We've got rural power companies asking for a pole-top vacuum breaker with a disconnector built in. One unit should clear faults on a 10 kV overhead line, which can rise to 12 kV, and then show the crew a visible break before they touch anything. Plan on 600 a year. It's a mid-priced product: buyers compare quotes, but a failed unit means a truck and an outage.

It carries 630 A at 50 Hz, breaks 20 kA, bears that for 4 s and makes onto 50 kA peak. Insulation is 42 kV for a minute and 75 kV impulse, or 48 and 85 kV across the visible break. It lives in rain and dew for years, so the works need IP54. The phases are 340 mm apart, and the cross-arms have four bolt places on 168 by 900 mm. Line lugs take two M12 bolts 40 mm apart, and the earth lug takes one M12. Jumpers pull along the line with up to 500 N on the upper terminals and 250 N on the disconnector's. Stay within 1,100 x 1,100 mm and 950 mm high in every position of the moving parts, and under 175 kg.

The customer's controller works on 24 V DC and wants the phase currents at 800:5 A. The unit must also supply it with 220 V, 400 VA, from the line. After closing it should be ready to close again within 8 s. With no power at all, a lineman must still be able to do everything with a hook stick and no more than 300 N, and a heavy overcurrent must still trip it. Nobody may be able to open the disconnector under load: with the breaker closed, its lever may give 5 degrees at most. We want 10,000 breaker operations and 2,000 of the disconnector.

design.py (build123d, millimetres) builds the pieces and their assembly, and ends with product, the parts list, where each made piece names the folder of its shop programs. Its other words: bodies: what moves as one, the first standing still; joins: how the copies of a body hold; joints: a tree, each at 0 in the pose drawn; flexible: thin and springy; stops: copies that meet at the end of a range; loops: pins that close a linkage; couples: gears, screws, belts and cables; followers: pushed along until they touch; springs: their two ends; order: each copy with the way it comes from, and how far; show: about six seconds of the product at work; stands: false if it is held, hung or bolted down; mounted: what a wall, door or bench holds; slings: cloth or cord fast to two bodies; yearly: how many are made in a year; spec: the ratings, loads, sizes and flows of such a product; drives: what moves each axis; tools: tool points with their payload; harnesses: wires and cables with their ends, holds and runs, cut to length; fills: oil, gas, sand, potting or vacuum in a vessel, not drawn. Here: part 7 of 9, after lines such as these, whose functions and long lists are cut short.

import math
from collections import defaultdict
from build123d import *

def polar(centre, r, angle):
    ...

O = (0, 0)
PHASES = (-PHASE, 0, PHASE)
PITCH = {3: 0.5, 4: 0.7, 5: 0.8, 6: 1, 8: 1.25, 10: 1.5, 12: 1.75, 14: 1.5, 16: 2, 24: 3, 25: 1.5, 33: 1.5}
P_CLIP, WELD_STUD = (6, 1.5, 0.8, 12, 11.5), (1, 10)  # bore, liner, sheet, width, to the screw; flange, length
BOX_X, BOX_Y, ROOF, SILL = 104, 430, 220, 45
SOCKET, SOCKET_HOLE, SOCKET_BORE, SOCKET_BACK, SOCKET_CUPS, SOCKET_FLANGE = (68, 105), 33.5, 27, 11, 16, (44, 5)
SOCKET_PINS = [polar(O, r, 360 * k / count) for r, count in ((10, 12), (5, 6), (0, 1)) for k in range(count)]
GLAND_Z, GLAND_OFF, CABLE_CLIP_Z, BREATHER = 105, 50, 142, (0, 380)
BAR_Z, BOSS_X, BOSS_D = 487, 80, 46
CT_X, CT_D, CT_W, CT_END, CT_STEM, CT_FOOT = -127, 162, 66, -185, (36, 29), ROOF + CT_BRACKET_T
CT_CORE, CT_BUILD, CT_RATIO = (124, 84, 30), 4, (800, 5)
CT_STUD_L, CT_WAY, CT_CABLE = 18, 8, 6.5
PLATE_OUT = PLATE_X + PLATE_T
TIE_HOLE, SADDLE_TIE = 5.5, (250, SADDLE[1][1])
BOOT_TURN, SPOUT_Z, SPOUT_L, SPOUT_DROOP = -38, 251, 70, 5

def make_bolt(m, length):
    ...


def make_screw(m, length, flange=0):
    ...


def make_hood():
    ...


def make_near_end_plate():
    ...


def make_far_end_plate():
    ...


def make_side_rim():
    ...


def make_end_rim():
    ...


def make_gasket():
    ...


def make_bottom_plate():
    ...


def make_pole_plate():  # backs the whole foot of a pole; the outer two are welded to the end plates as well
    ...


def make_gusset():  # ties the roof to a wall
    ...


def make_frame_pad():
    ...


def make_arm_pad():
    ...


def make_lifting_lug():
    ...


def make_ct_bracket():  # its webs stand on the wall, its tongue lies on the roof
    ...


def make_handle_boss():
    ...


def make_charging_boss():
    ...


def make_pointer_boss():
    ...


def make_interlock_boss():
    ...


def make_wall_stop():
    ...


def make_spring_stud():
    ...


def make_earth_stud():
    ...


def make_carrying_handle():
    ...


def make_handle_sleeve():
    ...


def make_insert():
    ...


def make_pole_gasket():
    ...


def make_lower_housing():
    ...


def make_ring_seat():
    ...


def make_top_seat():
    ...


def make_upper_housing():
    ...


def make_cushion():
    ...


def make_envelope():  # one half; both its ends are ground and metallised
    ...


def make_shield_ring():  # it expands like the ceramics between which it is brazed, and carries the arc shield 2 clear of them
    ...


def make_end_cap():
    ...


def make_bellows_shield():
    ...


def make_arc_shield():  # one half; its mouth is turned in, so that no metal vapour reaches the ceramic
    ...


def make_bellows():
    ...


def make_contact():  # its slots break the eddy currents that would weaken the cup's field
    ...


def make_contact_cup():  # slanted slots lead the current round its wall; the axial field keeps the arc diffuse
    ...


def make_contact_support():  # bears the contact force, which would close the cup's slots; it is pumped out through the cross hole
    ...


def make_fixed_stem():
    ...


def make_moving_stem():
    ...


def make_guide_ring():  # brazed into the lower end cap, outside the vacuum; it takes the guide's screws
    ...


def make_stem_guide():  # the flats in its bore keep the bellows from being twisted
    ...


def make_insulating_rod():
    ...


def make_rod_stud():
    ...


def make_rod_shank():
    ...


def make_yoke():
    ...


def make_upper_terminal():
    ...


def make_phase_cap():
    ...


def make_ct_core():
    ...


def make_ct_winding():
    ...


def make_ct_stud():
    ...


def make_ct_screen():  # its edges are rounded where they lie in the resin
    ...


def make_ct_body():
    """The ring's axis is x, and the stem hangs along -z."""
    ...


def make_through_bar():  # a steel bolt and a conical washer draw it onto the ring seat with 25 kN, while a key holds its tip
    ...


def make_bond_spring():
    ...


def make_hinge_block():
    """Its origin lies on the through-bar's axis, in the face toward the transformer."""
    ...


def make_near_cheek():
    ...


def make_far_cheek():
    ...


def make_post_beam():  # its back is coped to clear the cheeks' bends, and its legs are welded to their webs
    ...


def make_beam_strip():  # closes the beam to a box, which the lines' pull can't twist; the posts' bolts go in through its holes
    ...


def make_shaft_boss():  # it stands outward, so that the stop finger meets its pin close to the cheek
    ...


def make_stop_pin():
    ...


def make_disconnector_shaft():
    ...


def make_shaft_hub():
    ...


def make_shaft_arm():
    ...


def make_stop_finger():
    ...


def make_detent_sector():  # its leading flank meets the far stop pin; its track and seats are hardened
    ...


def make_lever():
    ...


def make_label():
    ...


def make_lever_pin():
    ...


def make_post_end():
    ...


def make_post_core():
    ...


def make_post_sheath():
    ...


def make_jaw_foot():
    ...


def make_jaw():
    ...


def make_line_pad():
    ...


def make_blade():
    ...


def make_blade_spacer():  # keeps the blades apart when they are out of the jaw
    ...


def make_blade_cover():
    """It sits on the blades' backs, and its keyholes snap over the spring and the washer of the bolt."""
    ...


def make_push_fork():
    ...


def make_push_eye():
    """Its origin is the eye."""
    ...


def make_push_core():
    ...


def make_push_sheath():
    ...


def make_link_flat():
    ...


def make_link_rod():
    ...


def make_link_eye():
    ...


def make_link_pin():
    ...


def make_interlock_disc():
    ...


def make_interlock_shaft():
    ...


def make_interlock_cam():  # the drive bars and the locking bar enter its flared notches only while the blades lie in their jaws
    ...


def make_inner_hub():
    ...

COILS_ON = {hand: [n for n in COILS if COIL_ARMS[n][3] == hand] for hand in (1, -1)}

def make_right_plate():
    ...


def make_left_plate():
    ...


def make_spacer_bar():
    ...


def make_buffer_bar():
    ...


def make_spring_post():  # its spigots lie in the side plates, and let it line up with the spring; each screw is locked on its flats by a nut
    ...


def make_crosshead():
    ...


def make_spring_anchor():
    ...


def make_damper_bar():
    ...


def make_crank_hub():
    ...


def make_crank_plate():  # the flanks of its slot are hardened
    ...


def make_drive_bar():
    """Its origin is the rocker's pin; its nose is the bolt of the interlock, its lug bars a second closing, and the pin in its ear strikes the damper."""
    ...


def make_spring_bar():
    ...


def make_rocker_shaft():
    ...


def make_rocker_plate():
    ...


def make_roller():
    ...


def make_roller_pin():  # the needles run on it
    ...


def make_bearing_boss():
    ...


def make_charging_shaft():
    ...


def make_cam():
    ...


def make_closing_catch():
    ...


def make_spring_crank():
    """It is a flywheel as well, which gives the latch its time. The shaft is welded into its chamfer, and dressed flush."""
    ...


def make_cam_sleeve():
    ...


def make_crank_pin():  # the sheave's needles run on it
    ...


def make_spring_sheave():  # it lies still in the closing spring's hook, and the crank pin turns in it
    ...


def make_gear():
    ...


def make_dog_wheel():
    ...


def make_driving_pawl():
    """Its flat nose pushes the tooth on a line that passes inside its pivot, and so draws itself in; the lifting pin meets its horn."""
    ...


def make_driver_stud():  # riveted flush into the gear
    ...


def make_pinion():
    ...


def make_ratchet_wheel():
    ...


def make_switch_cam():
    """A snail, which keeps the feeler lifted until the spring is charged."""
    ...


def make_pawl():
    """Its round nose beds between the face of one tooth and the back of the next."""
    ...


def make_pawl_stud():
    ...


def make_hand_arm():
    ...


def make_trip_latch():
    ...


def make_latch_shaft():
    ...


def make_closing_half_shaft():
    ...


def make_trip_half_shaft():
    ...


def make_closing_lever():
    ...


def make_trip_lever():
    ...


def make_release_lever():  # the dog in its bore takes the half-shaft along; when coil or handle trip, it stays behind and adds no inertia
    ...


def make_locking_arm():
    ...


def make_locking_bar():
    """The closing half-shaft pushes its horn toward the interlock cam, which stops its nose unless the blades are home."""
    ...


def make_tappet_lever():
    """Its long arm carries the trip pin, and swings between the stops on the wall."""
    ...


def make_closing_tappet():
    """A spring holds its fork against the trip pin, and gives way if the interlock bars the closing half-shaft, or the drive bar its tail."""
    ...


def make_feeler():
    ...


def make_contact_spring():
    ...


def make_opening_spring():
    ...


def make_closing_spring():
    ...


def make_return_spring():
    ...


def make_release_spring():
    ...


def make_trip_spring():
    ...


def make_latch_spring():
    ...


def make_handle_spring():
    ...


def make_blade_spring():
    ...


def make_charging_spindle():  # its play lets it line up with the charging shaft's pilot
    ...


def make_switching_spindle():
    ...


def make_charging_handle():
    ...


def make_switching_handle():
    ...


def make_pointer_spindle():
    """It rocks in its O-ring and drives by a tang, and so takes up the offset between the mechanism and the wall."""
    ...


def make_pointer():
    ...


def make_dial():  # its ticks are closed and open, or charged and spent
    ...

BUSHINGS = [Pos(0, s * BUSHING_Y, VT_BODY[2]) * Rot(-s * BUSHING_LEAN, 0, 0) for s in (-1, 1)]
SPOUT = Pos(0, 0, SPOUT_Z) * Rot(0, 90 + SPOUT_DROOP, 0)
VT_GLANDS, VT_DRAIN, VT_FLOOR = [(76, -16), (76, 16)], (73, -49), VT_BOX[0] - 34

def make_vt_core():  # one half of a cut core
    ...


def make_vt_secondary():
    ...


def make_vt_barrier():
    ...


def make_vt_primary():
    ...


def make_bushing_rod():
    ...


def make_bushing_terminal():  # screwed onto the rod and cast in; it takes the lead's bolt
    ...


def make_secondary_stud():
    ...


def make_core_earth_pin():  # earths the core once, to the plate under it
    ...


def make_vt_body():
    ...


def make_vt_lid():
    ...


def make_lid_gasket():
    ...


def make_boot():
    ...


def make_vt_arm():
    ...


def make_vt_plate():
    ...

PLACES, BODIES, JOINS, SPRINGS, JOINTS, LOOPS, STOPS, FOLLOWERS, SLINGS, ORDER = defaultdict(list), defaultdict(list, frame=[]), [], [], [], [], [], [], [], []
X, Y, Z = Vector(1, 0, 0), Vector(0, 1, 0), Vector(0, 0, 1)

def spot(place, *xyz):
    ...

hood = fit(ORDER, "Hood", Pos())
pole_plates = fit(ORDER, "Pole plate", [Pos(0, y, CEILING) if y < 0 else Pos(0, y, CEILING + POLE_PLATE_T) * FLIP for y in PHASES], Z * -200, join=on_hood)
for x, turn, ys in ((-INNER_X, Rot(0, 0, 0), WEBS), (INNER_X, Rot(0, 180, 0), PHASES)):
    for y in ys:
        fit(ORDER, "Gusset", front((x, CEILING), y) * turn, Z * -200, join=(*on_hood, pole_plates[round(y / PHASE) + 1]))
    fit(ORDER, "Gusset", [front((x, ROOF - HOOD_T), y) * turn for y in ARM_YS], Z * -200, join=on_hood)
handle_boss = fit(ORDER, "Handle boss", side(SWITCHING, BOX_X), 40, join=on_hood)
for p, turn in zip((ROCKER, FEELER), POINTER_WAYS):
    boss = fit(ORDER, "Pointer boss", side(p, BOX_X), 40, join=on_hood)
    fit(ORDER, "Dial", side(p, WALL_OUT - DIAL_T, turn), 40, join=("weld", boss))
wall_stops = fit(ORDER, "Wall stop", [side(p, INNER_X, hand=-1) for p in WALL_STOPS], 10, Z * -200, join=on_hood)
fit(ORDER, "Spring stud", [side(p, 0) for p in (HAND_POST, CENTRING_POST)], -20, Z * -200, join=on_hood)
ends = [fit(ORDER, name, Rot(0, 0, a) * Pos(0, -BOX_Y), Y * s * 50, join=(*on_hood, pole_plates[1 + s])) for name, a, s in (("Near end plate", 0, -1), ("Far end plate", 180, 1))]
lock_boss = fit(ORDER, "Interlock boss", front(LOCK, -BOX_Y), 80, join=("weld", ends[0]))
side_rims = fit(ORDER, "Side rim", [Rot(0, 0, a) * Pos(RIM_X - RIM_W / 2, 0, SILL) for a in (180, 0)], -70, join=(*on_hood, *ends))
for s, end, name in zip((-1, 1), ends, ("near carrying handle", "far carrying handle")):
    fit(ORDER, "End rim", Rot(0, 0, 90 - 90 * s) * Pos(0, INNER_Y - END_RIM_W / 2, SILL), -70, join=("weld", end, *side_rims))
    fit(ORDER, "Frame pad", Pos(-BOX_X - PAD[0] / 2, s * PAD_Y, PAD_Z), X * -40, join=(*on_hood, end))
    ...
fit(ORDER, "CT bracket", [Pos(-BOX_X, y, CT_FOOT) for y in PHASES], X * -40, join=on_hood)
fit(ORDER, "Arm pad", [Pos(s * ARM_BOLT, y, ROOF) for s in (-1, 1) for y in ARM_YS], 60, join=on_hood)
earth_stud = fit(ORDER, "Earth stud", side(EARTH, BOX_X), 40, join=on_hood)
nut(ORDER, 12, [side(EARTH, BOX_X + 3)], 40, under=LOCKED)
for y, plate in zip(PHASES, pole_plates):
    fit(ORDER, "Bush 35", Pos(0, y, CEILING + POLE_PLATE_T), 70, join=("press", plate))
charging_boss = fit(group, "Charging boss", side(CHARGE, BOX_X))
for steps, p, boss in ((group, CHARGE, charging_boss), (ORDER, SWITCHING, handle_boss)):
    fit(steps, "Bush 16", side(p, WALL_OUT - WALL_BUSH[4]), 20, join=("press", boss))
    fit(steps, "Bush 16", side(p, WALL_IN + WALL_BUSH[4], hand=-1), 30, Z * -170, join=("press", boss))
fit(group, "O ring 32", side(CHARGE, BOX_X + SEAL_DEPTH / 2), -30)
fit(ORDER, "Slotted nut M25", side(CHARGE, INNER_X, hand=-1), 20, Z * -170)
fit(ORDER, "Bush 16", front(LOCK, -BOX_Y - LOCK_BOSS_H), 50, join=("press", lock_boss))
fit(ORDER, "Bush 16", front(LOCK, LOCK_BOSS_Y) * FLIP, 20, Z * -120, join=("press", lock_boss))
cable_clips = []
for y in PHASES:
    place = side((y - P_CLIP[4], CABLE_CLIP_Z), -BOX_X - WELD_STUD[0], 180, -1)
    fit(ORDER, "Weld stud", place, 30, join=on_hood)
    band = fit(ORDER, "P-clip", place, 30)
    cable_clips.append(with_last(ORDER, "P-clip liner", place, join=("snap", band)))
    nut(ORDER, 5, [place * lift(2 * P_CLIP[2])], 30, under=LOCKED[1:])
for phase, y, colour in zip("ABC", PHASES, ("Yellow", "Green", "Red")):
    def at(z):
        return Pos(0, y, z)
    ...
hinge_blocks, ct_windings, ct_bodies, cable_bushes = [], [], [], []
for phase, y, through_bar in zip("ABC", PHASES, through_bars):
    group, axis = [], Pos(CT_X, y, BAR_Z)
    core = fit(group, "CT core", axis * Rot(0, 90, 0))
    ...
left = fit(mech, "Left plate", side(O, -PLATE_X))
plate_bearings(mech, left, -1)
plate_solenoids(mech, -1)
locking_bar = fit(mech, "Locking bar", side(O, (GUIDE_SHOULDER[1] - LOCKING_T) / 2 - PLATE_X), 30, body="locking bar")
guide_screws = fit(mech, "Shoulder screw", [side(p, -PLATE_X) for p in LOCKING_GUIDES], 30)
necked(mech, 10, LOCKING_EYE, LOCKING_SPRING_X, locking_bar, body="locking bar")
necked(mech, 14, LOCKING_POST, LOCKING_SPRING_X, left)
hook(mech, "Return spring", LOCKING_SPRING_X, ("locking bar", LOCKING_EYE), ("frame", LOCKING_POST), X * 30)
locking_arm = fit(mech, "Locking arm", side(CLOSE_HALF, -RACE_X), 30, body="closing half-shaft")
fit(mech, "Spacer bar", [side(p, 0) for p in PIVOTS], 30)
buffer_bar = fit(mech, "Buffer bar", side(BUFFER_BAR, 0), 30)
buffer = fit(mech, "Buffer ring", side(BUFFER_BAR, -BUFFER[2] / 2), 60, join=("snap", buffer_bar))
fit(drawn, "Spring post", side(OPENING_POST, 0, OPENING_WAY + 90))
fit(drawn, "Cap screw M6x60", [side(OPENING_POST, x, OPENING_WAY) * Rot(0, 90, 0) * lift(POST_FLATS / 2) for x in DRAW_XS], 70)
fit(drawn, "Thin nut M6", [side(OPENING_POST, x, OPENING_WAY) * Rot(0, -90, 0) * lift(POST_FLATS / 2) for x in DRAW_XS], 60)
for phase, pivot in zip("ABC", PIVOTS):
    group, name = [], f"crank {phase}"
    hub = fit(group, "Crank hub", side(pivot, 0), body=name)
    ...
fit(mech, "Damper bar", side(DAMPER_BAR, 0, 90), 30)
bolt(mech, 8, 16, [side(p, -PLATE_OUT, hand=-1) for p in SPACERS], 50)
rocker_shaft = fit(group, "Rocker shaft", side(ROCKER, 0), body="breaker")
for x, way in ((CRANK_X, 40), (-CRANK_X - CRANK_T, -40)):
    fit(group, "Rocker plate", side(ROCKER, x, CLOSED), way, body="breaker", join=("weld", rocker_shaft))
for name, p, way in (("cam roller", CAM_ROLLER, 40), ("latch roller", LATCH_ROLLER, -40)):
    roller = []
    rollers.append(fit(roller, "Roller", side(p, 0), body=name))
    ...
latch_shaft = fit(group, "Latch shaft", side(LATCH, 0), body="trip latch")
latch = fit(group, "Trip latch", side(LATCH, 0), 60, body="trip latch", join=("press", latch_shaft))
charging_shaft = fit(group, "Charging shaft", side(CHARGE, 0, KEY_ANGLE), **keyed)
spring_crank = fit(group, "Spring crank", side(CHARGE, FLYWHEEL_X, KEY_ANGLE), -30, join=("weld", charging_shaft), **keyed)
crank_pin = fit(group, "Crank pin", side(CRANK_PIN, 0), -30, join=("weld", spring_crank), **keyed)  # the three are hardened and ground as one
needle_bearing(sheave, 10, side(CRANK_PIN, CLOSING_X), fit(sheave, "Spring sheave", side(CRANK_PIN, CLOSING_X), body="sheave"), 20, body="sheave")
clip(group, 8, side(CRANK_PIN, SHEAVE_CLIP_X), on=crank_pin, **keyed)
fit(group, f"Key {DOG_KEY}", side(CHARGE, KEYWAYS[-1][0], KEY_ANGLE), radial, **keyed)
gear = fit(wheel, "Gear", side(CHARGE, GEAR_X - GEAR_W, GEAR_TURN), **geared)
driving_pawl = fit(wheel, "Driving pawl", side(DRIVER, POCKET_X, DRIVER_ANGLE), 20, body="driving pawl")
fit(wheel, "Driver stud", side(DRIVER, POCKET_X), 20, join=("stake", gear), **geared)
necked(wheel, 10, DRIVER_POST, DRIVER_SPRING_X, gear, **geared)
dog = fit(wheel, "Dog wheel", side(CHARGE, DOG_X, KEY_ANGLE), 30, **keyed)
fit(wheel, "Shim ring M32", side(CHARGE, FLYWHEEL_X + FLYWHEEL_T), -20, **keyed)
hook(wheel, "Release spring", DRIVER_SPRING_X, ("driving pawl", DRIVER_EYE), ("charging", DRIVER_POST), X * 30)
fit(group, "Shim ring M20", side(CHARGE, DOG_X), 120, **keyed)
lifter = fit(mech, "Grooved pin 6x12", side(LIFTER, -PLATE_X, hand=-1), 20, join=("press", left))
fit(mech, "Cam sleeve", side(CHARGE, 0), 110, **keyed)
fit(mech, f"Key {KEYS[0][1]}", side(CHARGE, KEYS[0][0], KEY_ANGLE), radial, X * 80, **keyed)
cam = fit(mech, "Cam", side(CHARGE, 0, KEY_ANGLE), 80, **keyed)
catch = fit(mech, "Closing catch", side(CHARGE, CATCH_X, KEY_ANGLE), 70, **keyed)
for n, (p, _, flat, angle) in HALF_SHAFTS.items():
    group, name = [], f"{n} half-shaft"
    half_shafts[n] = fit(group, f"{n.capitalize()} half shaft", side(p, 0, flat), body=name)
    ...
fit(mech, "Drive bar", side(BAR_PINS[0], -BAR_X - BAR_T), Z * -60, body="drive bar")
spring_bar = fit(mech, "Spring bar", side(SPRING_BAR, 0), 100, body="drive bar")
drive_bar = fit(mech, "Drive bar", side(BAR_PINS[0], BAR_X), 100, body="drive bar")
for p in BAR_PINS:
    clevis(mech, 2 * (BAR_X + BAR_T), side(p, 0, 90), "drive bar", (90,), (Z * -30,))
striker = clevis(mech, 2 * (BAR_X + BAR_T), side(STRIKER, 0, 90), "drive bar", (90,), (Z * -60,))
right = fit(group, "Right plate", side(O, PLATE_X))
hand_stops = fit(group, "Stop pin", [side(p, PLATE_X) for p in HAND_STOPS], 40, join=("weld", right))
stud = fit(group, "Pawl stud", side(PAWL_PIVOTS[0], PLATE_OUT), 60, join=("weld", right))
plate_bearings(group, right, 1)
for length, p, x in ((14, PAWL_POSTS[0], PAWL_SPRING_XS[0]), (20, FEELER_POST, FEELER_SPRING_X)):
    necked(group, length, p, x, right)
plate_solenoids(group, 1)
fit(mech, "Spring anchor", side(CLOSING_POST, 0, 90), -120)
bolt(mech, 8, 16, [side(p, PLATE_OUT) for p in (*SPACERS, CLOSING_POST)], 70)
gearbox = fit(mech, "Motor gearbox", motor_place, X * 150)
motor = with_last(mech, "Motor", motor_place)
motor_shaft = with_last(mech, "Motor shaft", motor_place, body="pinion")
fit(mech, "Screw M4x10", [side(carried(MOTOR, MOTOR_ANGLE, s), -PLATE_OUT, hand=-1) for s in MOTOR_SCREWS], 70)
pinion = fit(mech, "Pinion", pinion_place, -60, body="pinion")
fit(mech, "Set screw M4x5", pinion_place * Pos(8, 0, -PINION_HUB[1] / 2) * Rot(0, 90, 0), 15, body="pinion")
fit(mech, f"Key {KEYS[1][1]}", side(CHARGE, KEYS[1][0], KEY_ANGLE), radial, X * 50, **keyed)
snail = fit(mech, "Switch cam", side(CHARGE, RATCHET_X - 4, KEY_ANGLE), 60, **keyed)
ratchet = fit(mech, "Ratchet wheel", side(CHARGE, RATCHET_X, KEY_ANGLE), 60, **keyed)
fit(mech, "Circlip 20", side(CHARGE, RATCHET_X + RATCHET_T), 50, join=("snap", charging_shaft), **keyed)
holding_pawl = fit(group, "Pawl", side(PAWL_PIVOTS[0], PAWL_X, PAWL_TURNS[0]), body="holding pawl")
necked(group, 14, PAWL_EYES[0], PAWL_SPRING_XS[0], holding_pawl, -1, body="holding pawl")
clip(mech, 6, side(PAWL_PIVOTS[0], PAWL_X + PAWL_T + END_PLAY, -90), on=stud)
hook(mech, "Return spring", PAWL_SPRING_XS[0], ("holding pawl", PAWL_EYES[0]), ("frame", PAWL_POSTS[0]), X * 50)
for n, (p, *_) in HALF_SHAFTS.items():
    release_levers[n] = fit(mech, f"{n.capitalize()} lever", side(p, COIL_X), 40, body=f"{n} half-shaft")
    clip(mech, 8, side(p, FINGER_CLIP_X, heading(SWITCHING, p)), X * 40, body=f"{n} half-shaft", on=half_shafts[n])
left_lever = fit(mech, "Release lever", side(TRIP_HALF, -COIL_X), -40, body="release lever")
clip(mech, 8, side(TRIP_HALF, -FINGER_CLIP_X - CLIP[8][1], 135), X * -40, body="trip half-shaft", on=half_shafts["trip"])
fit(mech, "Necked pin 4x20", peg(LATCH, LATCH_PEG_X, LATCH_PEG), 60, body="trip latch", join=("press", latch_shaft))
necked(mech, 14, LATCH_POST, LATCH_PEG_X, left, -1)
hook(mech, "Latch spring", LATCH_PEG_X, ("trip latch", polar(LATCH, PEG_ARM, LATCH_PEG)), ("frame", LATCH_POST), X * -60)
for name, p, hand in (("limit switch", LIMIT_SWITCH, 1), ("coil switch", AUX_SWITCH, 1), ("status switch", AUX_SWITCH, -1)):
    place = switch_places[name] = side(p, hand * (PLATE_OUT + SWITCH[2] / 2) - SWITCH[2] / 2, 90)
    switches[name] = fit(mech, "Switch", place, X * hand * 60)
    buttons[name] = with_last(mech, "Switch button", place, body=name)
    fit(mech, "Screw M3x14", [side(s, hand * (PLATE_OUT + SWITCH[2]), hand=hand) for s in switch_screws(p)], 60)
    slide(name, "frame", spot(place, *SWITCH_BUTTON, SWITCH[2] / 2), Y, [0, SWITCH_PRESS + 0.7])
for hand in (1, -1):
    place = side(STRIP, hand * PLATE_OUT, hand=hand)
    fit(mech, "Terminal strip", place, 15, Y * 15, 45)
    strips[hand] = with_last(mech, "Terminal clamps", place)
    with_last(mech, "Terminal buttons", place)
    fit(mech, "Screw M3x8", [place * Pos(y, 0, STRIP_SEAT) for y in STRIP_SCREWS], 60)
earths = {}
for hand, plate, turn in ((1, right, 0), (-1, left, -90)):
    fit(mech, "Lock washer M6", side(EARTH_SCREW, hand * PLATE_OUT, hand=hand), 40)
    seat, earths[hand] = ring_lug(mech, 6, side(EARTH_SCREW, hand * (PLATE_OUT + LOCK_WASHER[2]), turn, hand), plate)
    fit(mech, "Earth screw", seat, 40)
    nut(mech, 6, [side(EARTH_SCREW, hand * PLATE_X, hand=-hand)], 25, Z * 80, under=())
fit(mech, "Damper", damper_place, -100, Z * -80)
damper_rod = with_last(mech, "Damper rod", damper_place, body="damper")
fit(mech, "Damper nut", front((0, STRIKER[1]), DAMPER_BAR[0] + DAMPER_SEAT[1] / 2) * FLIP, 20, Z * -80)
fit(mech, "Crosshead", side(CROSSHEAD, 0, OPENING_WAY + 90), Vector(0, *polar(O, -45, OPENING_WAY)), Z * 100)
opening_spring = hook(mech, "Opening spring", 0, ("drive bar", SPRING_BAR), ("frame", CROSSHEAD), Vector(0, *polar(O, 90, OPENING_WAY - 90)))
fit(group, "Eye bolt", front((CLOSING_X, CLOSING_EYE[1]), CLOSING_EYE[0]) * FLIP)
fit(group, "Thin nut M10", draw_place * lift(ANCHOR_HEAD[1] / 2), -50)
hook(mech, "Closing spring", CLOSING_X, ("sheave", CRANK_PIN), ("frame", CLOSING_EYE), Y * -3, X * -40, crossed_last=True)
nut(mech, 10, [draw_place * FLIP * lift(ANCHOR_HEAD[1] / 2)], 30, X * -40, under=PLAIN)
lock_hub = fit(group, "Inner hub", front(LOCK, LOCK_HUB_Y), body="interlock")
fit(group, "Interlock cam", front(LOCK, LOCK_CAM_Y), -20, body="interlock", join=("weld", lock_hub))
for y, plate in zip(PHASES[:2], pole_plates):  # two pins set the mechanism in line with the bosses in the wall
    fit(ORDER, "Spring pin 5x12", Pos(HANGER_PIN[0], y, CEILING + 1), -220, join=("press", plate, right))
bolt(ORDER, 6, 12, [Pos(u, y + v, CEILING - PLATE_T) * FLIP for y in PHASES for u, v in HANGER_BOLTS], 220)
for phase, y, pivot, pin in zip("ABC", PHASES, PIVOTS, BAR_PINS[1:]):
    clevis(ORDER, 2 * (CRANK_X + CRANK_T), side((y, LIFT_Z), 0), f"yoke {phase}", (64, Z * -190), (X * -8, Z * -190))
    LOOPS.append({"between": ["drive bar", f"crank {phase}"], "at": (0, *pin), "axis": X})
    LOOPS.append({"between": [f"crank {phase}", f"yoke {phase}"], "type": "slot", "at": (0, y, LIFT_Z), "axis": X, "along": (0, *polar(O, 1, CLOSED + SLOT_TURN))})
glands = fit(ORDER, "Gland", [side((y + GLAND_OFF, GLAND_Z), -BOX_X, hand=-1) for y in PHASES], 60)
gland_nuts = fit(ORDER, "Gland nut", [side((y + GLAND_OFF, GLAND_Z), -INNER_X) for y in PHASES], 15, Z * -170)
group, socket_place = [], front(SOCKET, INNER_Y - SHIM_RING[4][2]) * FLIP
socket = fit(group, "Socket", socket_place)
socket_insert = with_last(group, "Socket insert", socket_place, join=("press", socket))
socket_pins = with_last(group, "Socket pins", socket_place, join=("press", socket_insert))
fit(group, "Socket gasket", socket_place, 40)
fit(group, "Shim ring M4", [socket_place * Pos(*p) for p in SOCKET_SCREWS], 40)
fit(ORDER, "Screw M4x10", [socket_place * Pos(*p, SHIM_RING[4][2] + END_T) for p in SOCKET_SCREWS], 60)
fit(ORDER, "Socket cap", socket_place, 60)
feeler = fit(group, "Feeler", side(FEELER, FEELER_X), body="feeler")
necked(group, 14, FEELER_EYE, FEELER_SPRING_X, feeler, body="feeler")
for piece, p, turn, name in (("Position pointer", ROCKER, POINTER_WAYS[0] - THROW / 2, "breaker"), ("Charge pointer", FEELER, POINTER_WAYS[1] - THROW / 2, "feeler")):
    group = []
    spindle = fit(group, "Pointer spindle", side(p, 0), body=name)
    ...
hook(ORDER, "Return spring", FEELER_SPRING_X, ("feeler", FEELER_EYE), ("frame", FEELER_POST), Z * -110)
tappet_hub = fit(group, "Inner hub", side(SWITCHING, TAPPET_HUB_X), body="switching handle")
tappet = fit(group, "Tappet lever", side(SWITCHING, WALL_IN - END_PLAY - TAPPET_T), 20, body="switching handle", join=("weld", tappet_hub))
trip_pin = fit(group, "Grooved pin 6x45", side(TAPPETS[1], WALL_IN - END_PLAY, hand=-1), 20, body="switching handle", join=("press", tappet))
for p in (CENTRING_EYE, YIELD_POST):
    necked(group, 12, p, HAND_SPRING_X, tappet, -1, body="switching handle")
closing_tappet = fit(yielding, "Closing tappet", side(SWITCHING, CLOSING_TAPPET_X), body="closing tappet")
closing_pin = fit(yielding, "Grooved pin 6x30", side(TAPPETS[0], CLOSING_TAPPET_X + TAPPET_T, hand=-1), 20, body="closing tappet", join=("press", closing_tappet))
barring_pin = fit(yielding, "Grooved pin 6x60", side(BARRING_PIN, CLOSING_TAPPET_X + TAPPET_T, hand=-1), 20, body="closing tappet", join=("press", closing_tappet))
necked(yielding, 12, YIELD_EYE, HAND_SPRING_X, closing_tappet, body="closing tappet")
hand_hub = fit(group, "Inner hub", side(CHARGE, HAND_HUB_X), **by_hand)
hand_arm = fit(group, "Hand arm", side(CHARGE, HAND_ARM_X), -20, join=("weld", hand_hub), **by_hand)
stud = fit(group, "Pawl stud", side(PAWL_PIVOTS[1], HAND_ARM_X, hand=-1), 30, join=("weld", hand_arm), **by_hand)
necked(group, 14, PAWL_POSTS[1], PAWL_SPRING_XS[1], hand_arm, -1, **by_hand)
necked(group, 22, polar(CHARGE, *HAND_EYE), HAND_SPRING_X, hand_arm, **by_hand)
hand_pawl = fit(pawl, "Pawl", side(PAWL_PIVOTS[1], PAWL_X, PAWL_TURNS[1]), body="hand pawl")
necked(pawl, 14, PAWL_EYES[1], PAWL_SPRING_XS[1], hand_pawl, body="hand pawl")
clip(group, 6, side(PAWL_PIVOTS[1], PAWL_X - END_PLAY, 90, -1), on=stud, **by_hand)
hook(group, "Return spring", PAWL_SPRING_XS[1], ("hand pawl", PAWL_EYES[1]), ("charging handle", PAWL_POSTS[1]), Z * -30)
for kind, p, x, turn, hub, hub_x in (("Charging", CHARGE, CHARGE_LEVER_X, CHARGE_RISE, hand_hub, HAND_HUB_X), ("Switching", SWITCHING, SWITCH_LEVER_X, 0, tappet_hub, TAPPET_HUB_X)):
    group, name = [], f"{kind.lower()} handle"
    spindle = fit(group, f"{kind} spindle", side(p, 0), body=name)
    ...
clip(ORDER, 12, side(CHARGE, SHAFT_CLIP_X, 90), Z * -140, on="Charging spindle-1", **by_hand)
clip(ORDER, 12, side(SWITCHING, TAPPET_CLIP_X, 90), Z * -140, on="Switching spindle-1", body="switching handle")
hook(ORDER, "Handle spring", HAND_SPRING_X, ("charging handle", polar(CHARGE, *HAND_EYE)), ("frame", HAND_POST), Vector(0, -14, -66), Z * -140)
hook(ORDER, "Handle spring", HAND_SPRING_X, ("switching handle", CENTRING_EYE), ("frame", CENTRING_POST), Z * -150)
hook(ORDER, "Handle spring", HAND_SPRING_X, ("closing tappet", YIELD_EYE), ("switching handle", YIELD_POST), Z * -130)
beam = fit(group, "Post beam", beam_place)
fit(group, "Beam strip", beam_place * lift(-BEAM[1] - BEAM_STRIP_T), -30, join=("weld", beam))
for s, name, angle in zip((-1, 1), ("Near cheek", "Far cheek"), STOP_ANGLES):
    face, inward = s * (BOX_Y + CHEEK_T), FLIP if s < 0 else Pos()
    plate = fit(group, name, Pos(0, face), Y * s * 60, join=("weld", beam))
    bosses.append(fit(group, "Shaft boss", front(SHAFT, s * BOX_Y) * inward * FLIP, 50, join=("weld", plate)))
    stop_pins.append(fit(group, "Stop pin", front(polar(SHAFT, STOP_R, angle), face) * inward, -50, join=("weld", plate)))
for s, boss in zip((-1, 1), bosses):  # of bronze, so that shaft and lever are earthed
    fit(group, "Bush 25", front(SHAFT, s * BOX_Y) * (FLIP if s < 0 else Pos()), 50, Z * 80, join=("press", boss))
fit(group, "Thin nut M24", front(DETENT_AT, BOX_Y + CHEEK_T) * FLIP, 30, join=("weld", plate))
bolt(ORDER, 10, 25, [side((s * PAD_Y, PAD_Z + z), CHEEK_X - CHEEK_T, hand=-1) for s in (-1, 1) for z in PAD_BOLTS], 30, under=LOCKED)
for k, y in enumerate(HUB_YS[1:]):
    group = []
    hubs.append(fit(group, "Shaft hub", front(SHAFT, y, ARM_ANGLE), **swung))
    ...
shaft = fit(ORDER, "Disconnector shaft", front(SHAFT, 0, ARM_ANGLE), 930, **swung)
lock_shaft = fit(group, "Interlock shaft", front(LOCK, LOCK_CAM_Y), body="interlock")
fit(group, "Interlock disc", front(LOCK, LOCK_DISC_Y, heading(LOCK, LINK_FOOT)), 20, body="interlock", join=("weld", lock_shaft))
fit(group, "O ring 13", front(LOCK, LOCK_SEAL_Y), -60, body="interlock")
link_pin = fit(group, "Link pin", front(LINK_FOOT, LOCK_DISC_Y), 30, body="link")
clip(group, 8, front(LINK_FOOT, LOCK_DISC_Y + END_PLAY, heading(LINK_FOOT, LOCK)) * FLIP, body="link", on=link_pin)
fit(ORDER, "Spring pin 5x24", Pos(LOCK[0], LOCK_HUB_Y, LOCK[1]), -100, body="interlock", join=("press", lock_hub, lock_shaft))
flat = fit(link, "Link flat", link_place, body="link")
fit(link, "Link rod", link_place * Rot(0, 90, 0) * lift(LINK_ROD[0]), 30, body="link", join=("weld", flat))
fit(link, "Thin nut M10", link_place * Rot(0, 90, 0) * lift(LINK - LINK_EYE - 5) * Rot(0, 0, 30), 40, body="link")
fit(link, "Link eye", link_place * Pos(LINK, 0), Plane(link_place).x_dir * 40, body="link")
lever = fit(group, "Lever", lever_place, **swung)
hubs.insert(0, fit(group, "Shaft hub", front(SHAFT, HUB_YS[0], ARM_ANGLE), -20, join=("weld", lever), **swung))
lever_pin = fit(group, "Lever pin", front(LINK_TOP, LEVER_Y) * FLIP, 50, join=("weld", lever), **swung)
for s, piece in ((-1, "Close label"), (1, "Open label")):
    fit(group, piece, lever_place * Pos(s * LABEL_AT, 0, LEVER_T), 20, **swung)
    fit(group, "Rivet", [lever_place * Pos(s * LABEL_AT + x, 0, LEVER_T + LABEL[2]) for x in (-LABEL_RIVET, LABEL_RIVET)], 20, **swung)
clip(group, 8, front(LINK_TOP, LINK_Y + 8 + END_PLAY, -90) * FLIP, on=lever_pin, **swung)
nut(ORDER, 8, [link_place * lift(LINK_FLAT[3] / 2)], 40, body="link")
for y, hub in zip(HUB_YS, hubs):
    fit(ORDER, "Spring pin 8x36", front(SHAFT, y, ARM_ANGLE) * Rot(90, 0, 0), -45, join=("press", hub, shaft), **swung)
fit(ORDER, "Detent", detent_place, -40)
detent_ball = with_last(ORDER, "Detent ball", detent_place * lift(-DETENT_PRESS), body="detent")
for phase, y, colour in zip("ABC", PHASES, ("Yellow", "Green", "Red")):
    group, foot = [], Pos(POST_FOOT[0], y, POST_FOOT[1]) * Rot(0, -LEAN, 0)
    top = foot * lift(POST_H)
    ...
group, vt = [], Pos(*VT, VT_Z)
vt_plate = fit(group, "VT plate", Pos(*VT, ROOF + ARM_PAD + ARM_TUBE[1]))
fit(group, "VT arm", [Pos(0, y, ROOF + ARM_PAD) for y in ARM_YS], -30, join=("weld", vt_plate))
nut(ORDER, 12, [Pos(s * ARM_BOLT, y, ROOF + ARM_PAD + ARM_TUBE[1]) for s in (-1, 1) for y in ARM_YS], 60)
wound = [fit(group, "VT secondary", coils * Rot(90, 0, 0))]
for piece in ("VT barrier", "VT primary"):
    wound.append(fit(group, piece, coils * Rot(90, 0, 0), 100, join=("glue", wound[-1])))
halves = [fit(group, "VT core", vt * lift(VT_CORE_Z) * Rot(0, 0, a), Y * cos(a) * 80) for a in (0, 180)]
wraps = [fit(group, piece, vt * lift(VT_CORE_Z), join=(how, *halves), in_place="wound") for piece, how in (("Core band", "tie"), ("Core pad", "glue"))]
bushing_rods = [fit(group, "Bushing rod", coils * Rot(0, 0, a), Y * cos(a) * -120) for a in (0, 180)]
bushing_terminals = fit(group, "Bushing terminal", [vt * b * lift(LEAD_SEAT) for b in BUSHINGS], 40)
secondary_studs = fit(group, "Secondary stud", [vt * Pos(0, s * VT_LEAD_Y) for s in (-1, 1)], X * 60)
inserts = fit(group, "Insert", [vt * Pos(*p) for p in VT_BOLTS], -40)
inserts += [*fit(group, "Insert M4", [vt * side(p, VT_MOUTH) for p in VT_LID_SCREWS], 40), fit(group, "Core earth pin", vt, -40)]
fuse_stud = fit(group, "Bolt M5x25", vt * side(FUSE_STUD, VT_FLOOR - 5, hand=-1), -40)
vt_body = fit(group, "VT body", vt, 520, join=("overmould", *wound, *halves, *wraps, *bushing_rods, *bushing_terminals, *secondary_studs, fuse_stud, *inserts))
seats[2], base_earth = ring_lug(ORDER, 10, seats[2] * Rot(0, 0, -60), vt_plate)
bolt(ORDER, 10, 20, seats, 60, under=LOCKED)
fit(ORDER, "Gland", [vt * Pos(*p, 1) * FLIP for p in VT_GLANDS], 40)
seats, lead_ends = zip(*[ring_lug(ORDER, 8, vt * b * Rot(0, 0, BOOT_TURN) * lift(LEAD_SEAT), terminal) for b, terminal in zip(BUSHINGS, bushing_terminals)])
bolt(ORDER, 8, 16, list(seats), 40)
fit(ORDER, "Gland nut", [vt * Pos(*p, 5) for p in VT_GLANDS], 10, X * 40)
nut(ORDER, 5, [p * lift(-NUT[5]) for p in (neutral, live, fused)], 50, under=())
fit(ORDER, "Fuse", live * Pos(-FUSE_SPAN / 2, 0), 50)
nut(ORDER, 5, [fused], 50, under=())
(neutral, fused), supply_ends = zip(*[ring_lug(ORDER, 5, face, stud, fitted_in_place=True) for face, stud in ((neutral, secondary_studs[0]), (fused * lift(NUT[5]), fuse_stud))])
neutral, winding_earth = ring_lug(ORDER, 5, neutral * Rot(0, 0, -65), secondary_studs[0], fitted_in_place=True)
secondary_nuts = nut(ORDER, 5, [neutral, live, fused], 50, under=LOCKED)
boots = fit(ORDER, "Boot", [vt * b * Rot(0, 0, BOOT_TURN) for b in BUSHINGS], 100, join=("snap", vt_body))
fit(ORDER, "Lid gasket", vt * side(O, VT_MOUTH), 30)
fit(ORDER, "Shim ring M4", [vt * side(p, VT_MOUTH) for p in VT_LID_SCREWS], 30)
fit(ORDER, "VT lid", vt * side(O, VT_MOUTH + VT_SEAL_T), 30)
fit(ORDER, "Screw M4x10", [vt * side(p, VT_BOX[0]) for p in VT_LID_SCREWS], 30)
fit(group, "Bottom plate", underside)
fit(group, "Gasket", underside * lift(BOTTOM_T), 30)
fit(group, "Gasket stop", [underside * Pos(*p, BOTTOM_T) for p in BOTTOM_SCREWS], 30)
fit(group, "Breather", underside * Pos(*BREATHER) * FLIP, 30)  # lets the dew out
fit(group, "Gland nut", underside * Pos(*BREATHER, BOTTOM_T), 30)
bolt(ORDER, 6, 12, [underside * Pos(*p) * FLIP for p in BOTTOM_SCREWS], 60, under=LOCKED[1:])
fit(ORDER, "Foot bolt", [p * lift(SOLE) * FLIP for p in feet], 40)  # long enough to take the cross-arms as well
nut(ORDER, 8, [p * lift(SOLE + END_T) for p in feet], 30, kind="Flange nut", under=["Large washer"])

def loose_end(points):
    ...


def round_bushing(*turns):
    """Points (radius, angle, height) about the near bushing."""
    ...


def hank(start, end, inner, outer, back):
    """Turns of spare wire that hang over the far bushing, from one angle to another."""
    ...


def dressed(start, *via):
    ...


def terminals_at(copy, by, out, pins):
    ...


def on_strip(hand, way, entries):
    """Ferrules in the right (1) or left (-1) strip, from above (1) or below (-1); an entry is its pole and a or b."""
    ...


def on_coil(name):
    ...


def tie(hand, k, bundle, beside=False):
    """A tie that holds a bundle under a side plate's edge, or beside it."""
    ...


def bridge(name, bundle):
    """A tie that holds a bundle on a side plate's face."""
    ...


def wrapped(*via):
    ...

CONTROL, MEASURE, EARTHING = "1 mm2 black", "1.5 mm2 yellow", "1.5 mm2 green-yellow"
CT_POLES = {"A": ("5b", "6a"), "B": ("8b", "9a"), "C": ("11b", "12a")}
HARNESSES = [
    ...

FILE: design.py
    {"name": "Socket loom", "after": opening_spring,
     "ends": {"right": on_strip(1, 1, "1a 2a 3a 4a 5a 6a 7a 8a 8b"), "left": on_strip(-1, 1, "1a 2a 3a 5a 6a 6b"), "left B": on_strip(-1, 1, "7a 7b 8a 9a 9b"), "left C": on_strip(-1, 1, "10a 10b 11a 12a 12b"),
              **{n: on_coil(n) for n in COILS_ON[-1]},
              "earth": earths[1], "socket": terminals_at(socket_pins, "solder", -Y, {str(k): spot(socket_place, *SOCKET_PINS[k - 1], -SOCKET_CUPS) for k in range(1, 18)})},
     "holds": {"fork": bridge("fork", 17), "saddle": {"tie": right, "at": (PLATE_OUT + 7.1, *polar(SADDLE_TIE, 2, -90)), "along": Y}, "comb": {"at": (-8, 225, 202), "along": X},
               **{f"b{k}": tie(-1, k, 6.5, beside=True) for k in range(1, 5)}, **{n: bridge(n, 7.5) for n in ("release tie", "riser", "upper tie")}},
     "runs": [["right", 140, (60, 225, 196), (60, 265, 182), "fork"], ["left", 85, (-38, 200, 200), "comb"], ["left B", 53, "comb"], ["left C", 85, (-38, 250, 200), "comb"], wrapped("comb", 76, (25, 225, 200), "saddle", 53, "fork"),
              wrapped("fork", 145, (58, 345, 145), "socket"), ["earth", 110, (50, 360, 140), "socket"],
              ["second release", 58, "b1", 105, "b2", 100, "b3", 92, "b4", 80, "riser", 90, "upper tie", 130, (-42, 190, 205), "comb"], ["third release", 52, "release tie", 49, "b2"]],
     "wires": [*[[net, f"right.{k}a", f"socket.{k}", CONTROL, 2.8 if k < 3 else 0.1] for k, net in enumerate(("+24V", "0V", "0V", "close", "trip", "motor"), 1)],
               *[[net, f"left.{k}a", f"socket.{k + 6}", CONTROL] for k, net in enumerate(("is closed", "is open", "status"), 1)],
               *[[*wire, MEASURE, 5] for wire in (("A", "left.5a", "socket.10"), ("A release", "socket.11", "right.7a"),
                                                  ("B", "left B.8a", "socket.12"), ("B release", "socket.13", "left B.7a"), ("B release", "left B.7b", "second release.1"),
                                                  ("C", "left C.11a", "socket.14"), ("C release", "socket.15", "left C.10a"), ("C release", "left C.10b", "third release.1"),
                                                  ("star", "right.8a", "left.6a"), ("star", "left.6b", "left B.9a"), ("star", "left B.9b", "left C.12a"),
                                                  ("star", "left C.12b", "third release.2"), ("star", "third release.2", "second release.2"), ("star", "right.8b", "socket.17"))],
               ["PE", "earth.1", "socket.16", EARTHING]]}]

# The current transformers' cables have a thin, weatherproof polyurethane sheath, and drip off in a loop before their glands
ct_ends, ct_holds, ct_runs, ct_cables = {}, {f"t{k}": tie(-1, k, CT_CABLE) for k in range(1, 8)} | {f"b{k}": tie(-1, k, CT_CABLE, beside=True) for k in (5, 6)}, [], []
for (phase, poles), y, winding, resin, bush, liner, gland in zip(CT_POLES.items(), PHASES, ct_windings, ct_bodies, cable_bushes, cable_clips, glands):
    ct_ends |= {phase: {"on": winding, "by": "mould", "at": (CT_X, y, BAR_Z - CT_CORE[0] / 2 - CT_BUILD), "out": -Z}, f"strip {phase}": on_strip(-1, -1, " ".join(poles))}
    ct_holds[f"gland {phase}"] = {"by": gland, "at": (-BOX_X - 7, y + GLAND_OFF, GLAND_Z), "along": X}
    ct_holds[f"stem {phase}"] = {"by": resin, "at": (CT_X, y, CT_FOOT + 90), "along": Z}
    ct_holds[f"bush {phase}"] = {"by": bush, "at": (CT_X, y, CT_FOOT - CT_STUD_L / 2), "along": Z}
    ct_holds[f"clip {phase}"] = {"by": liner, "at": (-BOX_X - WELD_STUD[0] - P_CLIP[0] / 2 - P_CLIP[1] - P_CLIP[2], y, CABLE_CLIP_Z), "along": Z}
    ct_runs.append([phase, 106, f"stem {phase}", 99, f"bush {phase}", 78, f"clip {phase}", 150, (CT_X + 3, y, GLAND_Z + 6), (CT_X - 32, y + 22, GLAND_Z - 4), (CT_X - 22, y + GLAND_OFF - 3, GLAND_Z - 1), f"gland {phase}"])
    ct_cables.append({"kind": "2x1.5 PUR control cable", "d": CT_CABLE, "from": phase, "to": f"strip {phase}", "cores": [[phase, "1", poles[0], "brown", 5], ["star", "2", poles[1], "blue", 5]]})
ct_runs += [["gland A", 95, "t1", 105, "t2", 101, "t3", 92, "t4", 92, "t5", 78, "t6", 66, (-42, 200, 96), "strip A"],
            ["gland B", 115, "b5", 77, (-50, 140, 64), "b6", 90, (-54, 222, 96), "strip B"], ["gland C", 120, "t7", 80, (-48, 280, 96), "strip C"]]
HARNESSES.append({"name": "Transformer cables", "after": gland_nuts[-1], "ends": ct_ends, "holds": ct_holds, "runs": ct_runs, "cables": ct_cables})

# The 10 kV leads lie wound round the near bushing until they are clamped to two phases of the line
RED_LEADS = {"Near lead": round_bushing((73, -34, 200), (69, -40, 172), (65, -56, 148), (62, -78, 126), (62, -102, 108), (66, -130, 92), (73, -155, 77), (74, -180, 55), (68, -210, 32), (58, -245, 20)),
             "Far lead": round_bushing((198, 69, 165), (170, 68, 120), (105, 56, 92), (65, 15, 79), (56, -15, 60), (50, -55, 59), (50, -95, 59), (60, -135, 56), (78, -160, 48), (78, -186, 34), (62, -215, 17), (50, -245, 11))}
for (name, points), bushing, end, boot in zip(RED_LEADS.items(), BUSHINGS, lead_ends, boots):
    HARNESSES.append({"name": name, "after": boot, "ends": {"stud": end, "line": loose_end(points)},
                      "runs": [dressed("stud", spot(vt * bushing * Rot(0, 0, BOOT_TURN) * SPOUT, 0, 0, SPOUT_L + 14), *points[:-1], "line")],
                      "wires": [[name, "stud.1", "line.1", "16 mm2 red silicone", 0.05]]})

# The 220 V wires are long enough to reach the controller lower on the pole
SUPPLY_WIRES = {"N": [spot(vt, 45, -25, -30), spot(vt, 25, 40, -28), spot(vt, 20, 146, -28), *hank(240, -1485, 101, 114, 4)],
                "L": [spot(vt, 48, 42, -51), spot(vt, 26, 53, -62), spot(vt, 5, 60, -65), spot(vt, -17, 65, -61), spot(vt, -38, 68, -50), spot(vt, -58, 72, -31), spot(vt, -72, 74, 0), spot(vt, -81, 76, 65), spot(vt, -90, 76, 125), *hank(150, -1485, 103, 117, -2)]}
for (n, points), p, end in zip(SUPPLY_WIRES.items(), VT_GLANDS, supply_ends):
    HARNESSES.append({"name": f"Supply wire {n}", "after": secondary_nuts[0], "ends": {"stud": end, "controller": loose_end(points)},
                      "runs": [dressed("stud", spot(vt, *p, 30 if n == "N" else 10), spot(vt, *p, -31), *points[:-1], "controller")],
                      "wires": [[f"220V {n}", "stud.1", "controller.1", "2.5 mm2 black 600 V", 2.3]]})
HARNESSES.append({"name": "Winding earth", "after": secondary_nuts[0], "ends": {"stud": winding_earth, "base": base_earth},
                  "runs": [dressed("stud", spot(vt, *VT_DRAIN, 13), spot(vt, *VT_DRAIN, -6), spot(vt, 95, -52, -42), spot(vt, 90, -55, -65), spot(vt, 69, -62, -46), spot(vt, 64, -75, -8), "base")],
                  "wires": [["PE", "stud.1", "base.1", "1.5 mm2 green"]]})

def placed(piece, shape):
    return [place * shape for place in PLACES[piece]]


def thread(male, d, start, end):
    return {"male": male, "d": d, "pitch": PITCH[d], "from": start, "to": end}


def axial(male, d, start, end, at=O):
    return thread(male, d, (*at, start), (*at, end))


def bar_end(place, x, t):
    """The first hole of a terminal, and the way its face looks."""
    return spot(place, x, 0, t), Plane(place).z_dir


if __name__ == "__main__":
    assembly = Compound(children=[
        *placed("Hood", make_hood()),  # Hood
        *placed("Near end plate", make_near_end_plate()),  # Near end plate
        *placed("Far end plate", make_far_end_plate()),  # Far end plate
        *placed("Side rim", make_side_rim()),  # Side rim
        *placed("End rim", make_end_rim()),  # End rim
        *placed("Bottom plate", make_bottom_plate()),  # Bottom plate
        *placed("Pole plate", make_pole_plate()),  # Pole plate
        *placed("Gusset", make_gusset()),  # Gusset
        *placed("Frame pad", make_frame_pad()),  # Frame pad
        *placed("Arm pad", make_arm_pad()),  # Arm pad
        *placed("Lifting lug", make_lifting_lug()),  # Lifting lug
        *placed("CT bracket", make_ct_bracket()),  # CT bracket
        *placed("Handle boss", make_handle_boss()),  # Handle boss
        *placed("Pointer boss", make_pointer_boss()),  # Pointer boss
        *placed("Dial", make_dial()),  # Dial
        *placed("Interlock boss", make_interlock_boss()),  # Interlock boss
        *placed("Wall stop", make_wall_stop()),  # Wall stop
        *placed("Spring stud", make_spring_stud()),  # Spring stud
        *placed("Earth stud", make_earth_stud()),  # Earth stud
        *placed("Carrying handle", make_carrying_handle()),  # Carrying handle
        *placed("Handle sleeve", make_handle_sleeve()),  # Handle sleeve
        *placed("Gasket", make_gasket()),  # Gasket
        *placed("Pole gasket", make_pole_gasket()),  # Pole gasket
        *placed("Lower housing", make_lower_housing()),  # Lower housing
        *placed("Upper housing", make_upper_housing()),  # Upper housing
        *placed("Insert", make_insert()),  # Insert
        *placed("Ring seat", make_ring_seat()),  # Ring seat
        *placed("Top seat", make_top_seat()),  # Top seat
        *placed("Upper terminal", make_upper_terminal()),  # Upper terminal
        *placed("Cushion", make_cushion()),  # Cushion
        *placed("Yellow cap", make_phase_cap()),  # Yellow cap
        *placed("Green cap", make_phase_cap()),  # Green cap
        *placed("Red cap", make_phase_cap()),  # Red cap
        *placed("Envelope", make_envelope()),  # Envelope
        *placed("Shield ring", make_shield_ring()),  # Shield ring
        *placed("End cap", make_end_cap()),  # End cap
        *placed("Bellows shield", make_bellows_shield()),  # Bellows shield
        *placed("End shield", make_bellows_shield()),  # End shield
        *placed("Arc shield", make_arc_shield()),  # Arc shield
        *placed("Bellows", make_bellows()),  # Bellows
        *placed("Contact", make_contact()),  # Contact
        *placed("Contact cup", make_contact_cup()),  # Contact cup
        *placed("Contact support", make_contact_support()),  # Contact support
        *placed("Fixed stem", make_fixed_stem()),  # Fixed stem
        *placed("Moving stem", make_moving_stem()),  # Moving stem
        *placed("Guide ring", make_guide_ring()),  # Guide ring
        *placed("Stem guide", make_stem_guide()),  # Stem guide
        *placed("Insulating rod", make_insulating_rod()),  # Insulating rod
        *placed("Rod stud", make_rod_stud()),  # Rod stud
        *placed("Rod shank", make_rod_shank()),  # Rod shank
        *placed("Yoke", make_yoke()),  # Yoke
        *placed("CT body", make_ct_body()),  # CT body
        *placed("CT core", make_ct_core()),  # CT core
        *placed("CT winding", make_ct_winding()),  # CT winding
        *placed("CT stud", make_ct_stud()),  # CT stud
        *placed("Through bar", make_through_bar()),  # Through bar
        *placed("Hinge block", make_hinge_block()),  # Hinge block
        *placed("Near cheek", make_near_cheek()),  # Near cheek
        *placed("Far cheek", make_far_cheek()),  # Far cheek
        *placed("Post beam", make_post_beam()),  # Post beam
        *placed("Beam strip", make_beam_strip()),  # Beam strip
        *placed("Shaft boss", make_shaft_boss()),  # Shaft boss
        *placed("Stop pin", make_stop_pin()),  # Stop pin
        *placed("Shaft hub", make_shaft_hub()),  # Shaft hub
        *placed("Shaft arm", make_shaft_arm()),  # Shaft arm
        *placed("Stop finger", make_stop_finger()),  # Stop finger
        *placed("Lever", make_lever()),  # Lever
        *placed("Lever pin", make_lever_pin()),  # Lever pin
        *placed("Post end", make_post_end()),  # Post end
        *placed("Push fork", make_push_fork()),  # Push fork
        *placed("Push eye", make_push_eye()),  # Push eye
        *placed("Disconnector shaft", make_disconnector_shaft()),  # Disconnector shaft
        *placed("Close label", make_label()),  # Close label
        *placed("Open label", make_label()),  # Open label
        *placed("Post core", make_post_core()),  # Post core
        *placed("Push core", make_push_core()),  # Push core
        *placed("Post sheath", make_post_sheath()),  # Post sheath
        *placed("Push sheath", make_push_sheath()),  # Push sheath
        *placed("Jaw", make_jaw()),  # Jaw
        *placed("Jaw foot", make_jaw_foot()),  # Jaw foot
        *placed("Line pad", make_line_pad()),  # Line pad
        *placed("Blade", make_blade()),  # Blade
        *placed("Blade spacer", make_blade_spacer()),  # Blade spacer
        *placed("Yellow cover", make_blade_cover()),  # Yellow cover
        *placed("Green cover", make_blade_cover()),  # Green cover
        *placed("Red cover", make_blade_cover()),  # Red cover
        *placed("Link flat", make_link_flat()),  # Link flat
        *placed("Link rod", make_link_rod()),  # Link rod
        *placed("Link eye", make_link_eye()),  # Link eye
        *placed("Link pin", make_link_pin()),  # Link pin
        *placed("Interlock disc", make_interlock_disc()),  # Interlock disc
        *placed("Interlock shaft", make_interlock_shaft()),  # Interlock shaft
        *placed("Interlock cam", make_interlock_cam()),  # Interlock cam
        *placed("Inner hub", make_inner_hub()),  # Inner hub
        *placed("Right plate", make_right_plate()),  # Right plate
        *placed("Left plate", make_left_plate()),  # Left plate
        *placed("Spacer bar", make_spacer_bar()),  # Spacer bar
        *placed("Spring post", make_spring_post()),  # Spring post
        *placed("Spring anchor", make_spring_anchor()),  # Spring anchor
        *placed("Spring bar", make_spring_bar()),  # Spring bar
        *placed("Damper bar", make_damper_bar()),  # Damper bar
        *placed("Bearing boss", make_bearing_boss()),  # Bearing boss
        *placed("Crank hub", make_crank_hub()),  # Crank hub
        *placed("Crank plate", make_crank_plate()),  # Crank plate
        *placed("Drive bar", make_drive_bar()),  # Drive bar
        *placed("Rocker plate", make_rocker_plate()),  # Rocker plate
        *placed("Spring crank", make_spring_crank()),  # Spring crank
        *placed("Crank pin", make_crank_pin()),  # Crank pin
        *placed("Spring sheave", make_spring_sheave()),  # Spring sheave
        *placed("Rocker shaft", make_rocker_shaft()),  # Rocker shaft
        *placed("Roller", make_roller()),  # Roller
        *placed("Roller pin", make_roller_pin()),  # Roller pin
        *placed("Cam", make_cam()),  # Cam
        *placed("Cam sleeve", make_cam_sleeve()),  # Cam sleeve
        *placed("Closing catch", make_closing_catch()),  # Closing catch
        *placed("Ratchet wheel", make_ratchet_wheel()),  # Ratchet wheel
        *placed("Pawl", make_pawl()),  # Pawl
        *placed("Trip latch", make_trip_latch()),  # Trip latch
        *placed("Closing half shaft", make_closing_half_shaft()),  # Closing half shaft
        *placed("Trip half shaft", make_trip_half_shaft()),  # Trip half shaft
        *placed("Charging shaft", make_charging_shaft()),  # Charging shaft
        *placed("Latch shaft", make_latch_shaft()),  # Latch shaft
        *placed("Gear", make_gear()),  # Gear
        *placed("Pinion", make_pinion()),  # Pinion
        *placed("Pawl stud", make_pawl_stud()),  # Pawl stud
        *placed("Hand arm", make_hand_arm()),  # Hand arm
        *placed("Switch cam", make_switch_cam()),  # Switch cam
        *placed("Closing lever", make_closing_lever()),  # Closing lever
        *placed("Trip lever", make_trip_lever()),  # Trip lever
        *placed("Release lever", make_release_lever()),  # Release lever
        *placed("Locking arm", make_locking_arm()),  # Locking arm
        *placed("Locking bar", make_locking_bar()),  # Locking bar
        *placed("Tappet lever", make_tappet_lever()),  # Tappet lever
        *placed("Closing tappet", make_closing_tappet()),  # Closing tappet
        *placed("Charging spindle", make_charging_spindle()),  # Charging spindle
        *placed("Switching spindle", make_switching_spindle()),  # Switching spindle
        *placed("Charging handle", make_charging_handle()),  # Charging handle
        *placed("Switching handle", make_switching_handle()),  # Switching handle
        *placed("Feeler", make_feeler()),  # Feeler
        *placed("Pointer spindle", make_pointer_spindle()),  # Pointer spindle
        *placed("Position pointer", make_pointer()),  # Position pointer
        *placed("Charge pointer", make_pointer()),  # Charge pointer
        *placed("Contact spring", make_contact_spring()),  # Contact spring
        *placed("Opening spring", make_opening_spring()),  # Opening spring
        *placed("Closing spring", make_closing_spring()),  # Closing spring
        *placed("Return spring", make_return_spring()),  # Return spring
        *placed("Release spring", make_release_spring()),  # Release spring
        *placed("Latch spring", make_latch_spring()),  # Latch spring
        *placed("Handle spring", make_handle_spring()),  # Handle spring
        *placed("Blade spring", make_blade_spring()),  # Blade spring
        *placed("VT body", make_vt_body()),  # VT body
        *placed("VT core", make_vt_core()),  # VT core
        *placed("VT secondary", make_vt_secondary()),  # VT secondary
        *placed("VT primary", make_vt_primary()),  # VT primary
        *placed("VT barrier", make_vt_barrier()),  # VT barrier
        *placed("Bushing rod", make_bushing_rod()),  # Bushing rod
        *placed("Bushing terminal", make_bushing_terminal()),  # Bushing terminal
        *placed("Secondary stud", make_secondary_stud()),  # Secondary stud
        *placed("VT lid", make_vt_lid()),  # VT lid
        *placed("Lid gasket", make_lid_gasket()),  # Lid gasket
        *placed("Boot", make_boot()),  # Boot
        *placed("Core earth pin", make_core_earth_pin()),  # Core earth pin
        *placed("VT arm", make_vt_arm()),  # VT arm
        *placed("VT plate", make_vt_plate()),  # VT plate
        *placed("CT screen", make_ct_screen()),  # CT screen
        *placed("Bond spring", make_bond_spring()),  # Bond spring
        *placed("Detent sector", make_detent_sector()),  # Detent sector
        *placed("Charging boss", make_charging_boss()),  # Charging boss
        *placed("Buffer bar", make_buffer_bar()),  # Buffer bar
        *placed("Trip spring", make_trip_spring()),  # Trip spring
        *placed("Crosshead", make_crosshead()),  # Crosshead
        *placed("Dog wheel", make_dog_wheel()),  # Dog wheel
        *placed("Driving pawl", make_driving_pawl()),  # Driving pawl
        *placed("Driver stud", make_driver_stud()),  # Driver stud

        *placed("Bolt M5x25", make_bolt(5, 25)),  # Bolt M5x25
        *placed("Bolt M6x12", make_bolt(6, 12)),  # Bolt M6x12
        *placed("Bolt M6x20", make_bolt(6, 20)),  # Bolt M6x20
        *placed("Bolt M8x16", make_bolt(8, 16)),  # Bolt M8x16
        *placed("Bolt M8x35", make_bolt(8, 35)),  # Bolt M8x35
        *placed("Bolt M8x40", make_bolt(8, 40)),  # Bolt M8x40
        *placed("Bolt M8x55", make_bolt(8, 55)),  # Bolt M8x55
        *placed("Bolt M10x20", make_bolt(10, 20)),  # Bolt M10x20
        *placed("Bolt M10x25", make_bolt(10, 25)),  # Bolt M10x25
        *placed("Bolt M10x35", make_bolt(10, 35)),  # Bolt M10x35
        *placed("Bolt M12x20", make_bolt(12, 20)),  # Bolt M12x20
        *placed("Bolt M12x80", make_bolt(12, 80)),  # Bolt M12x80
        *placed("Screw M3x8", make_screw(3, 8)),  # Screw M3x8
        *placed("Screw M3x14", make_screw(3, 14)),  # Screw M3x14
        *placed("Screw M3x16", make_screw(3, 16)),  # Screw M3x16
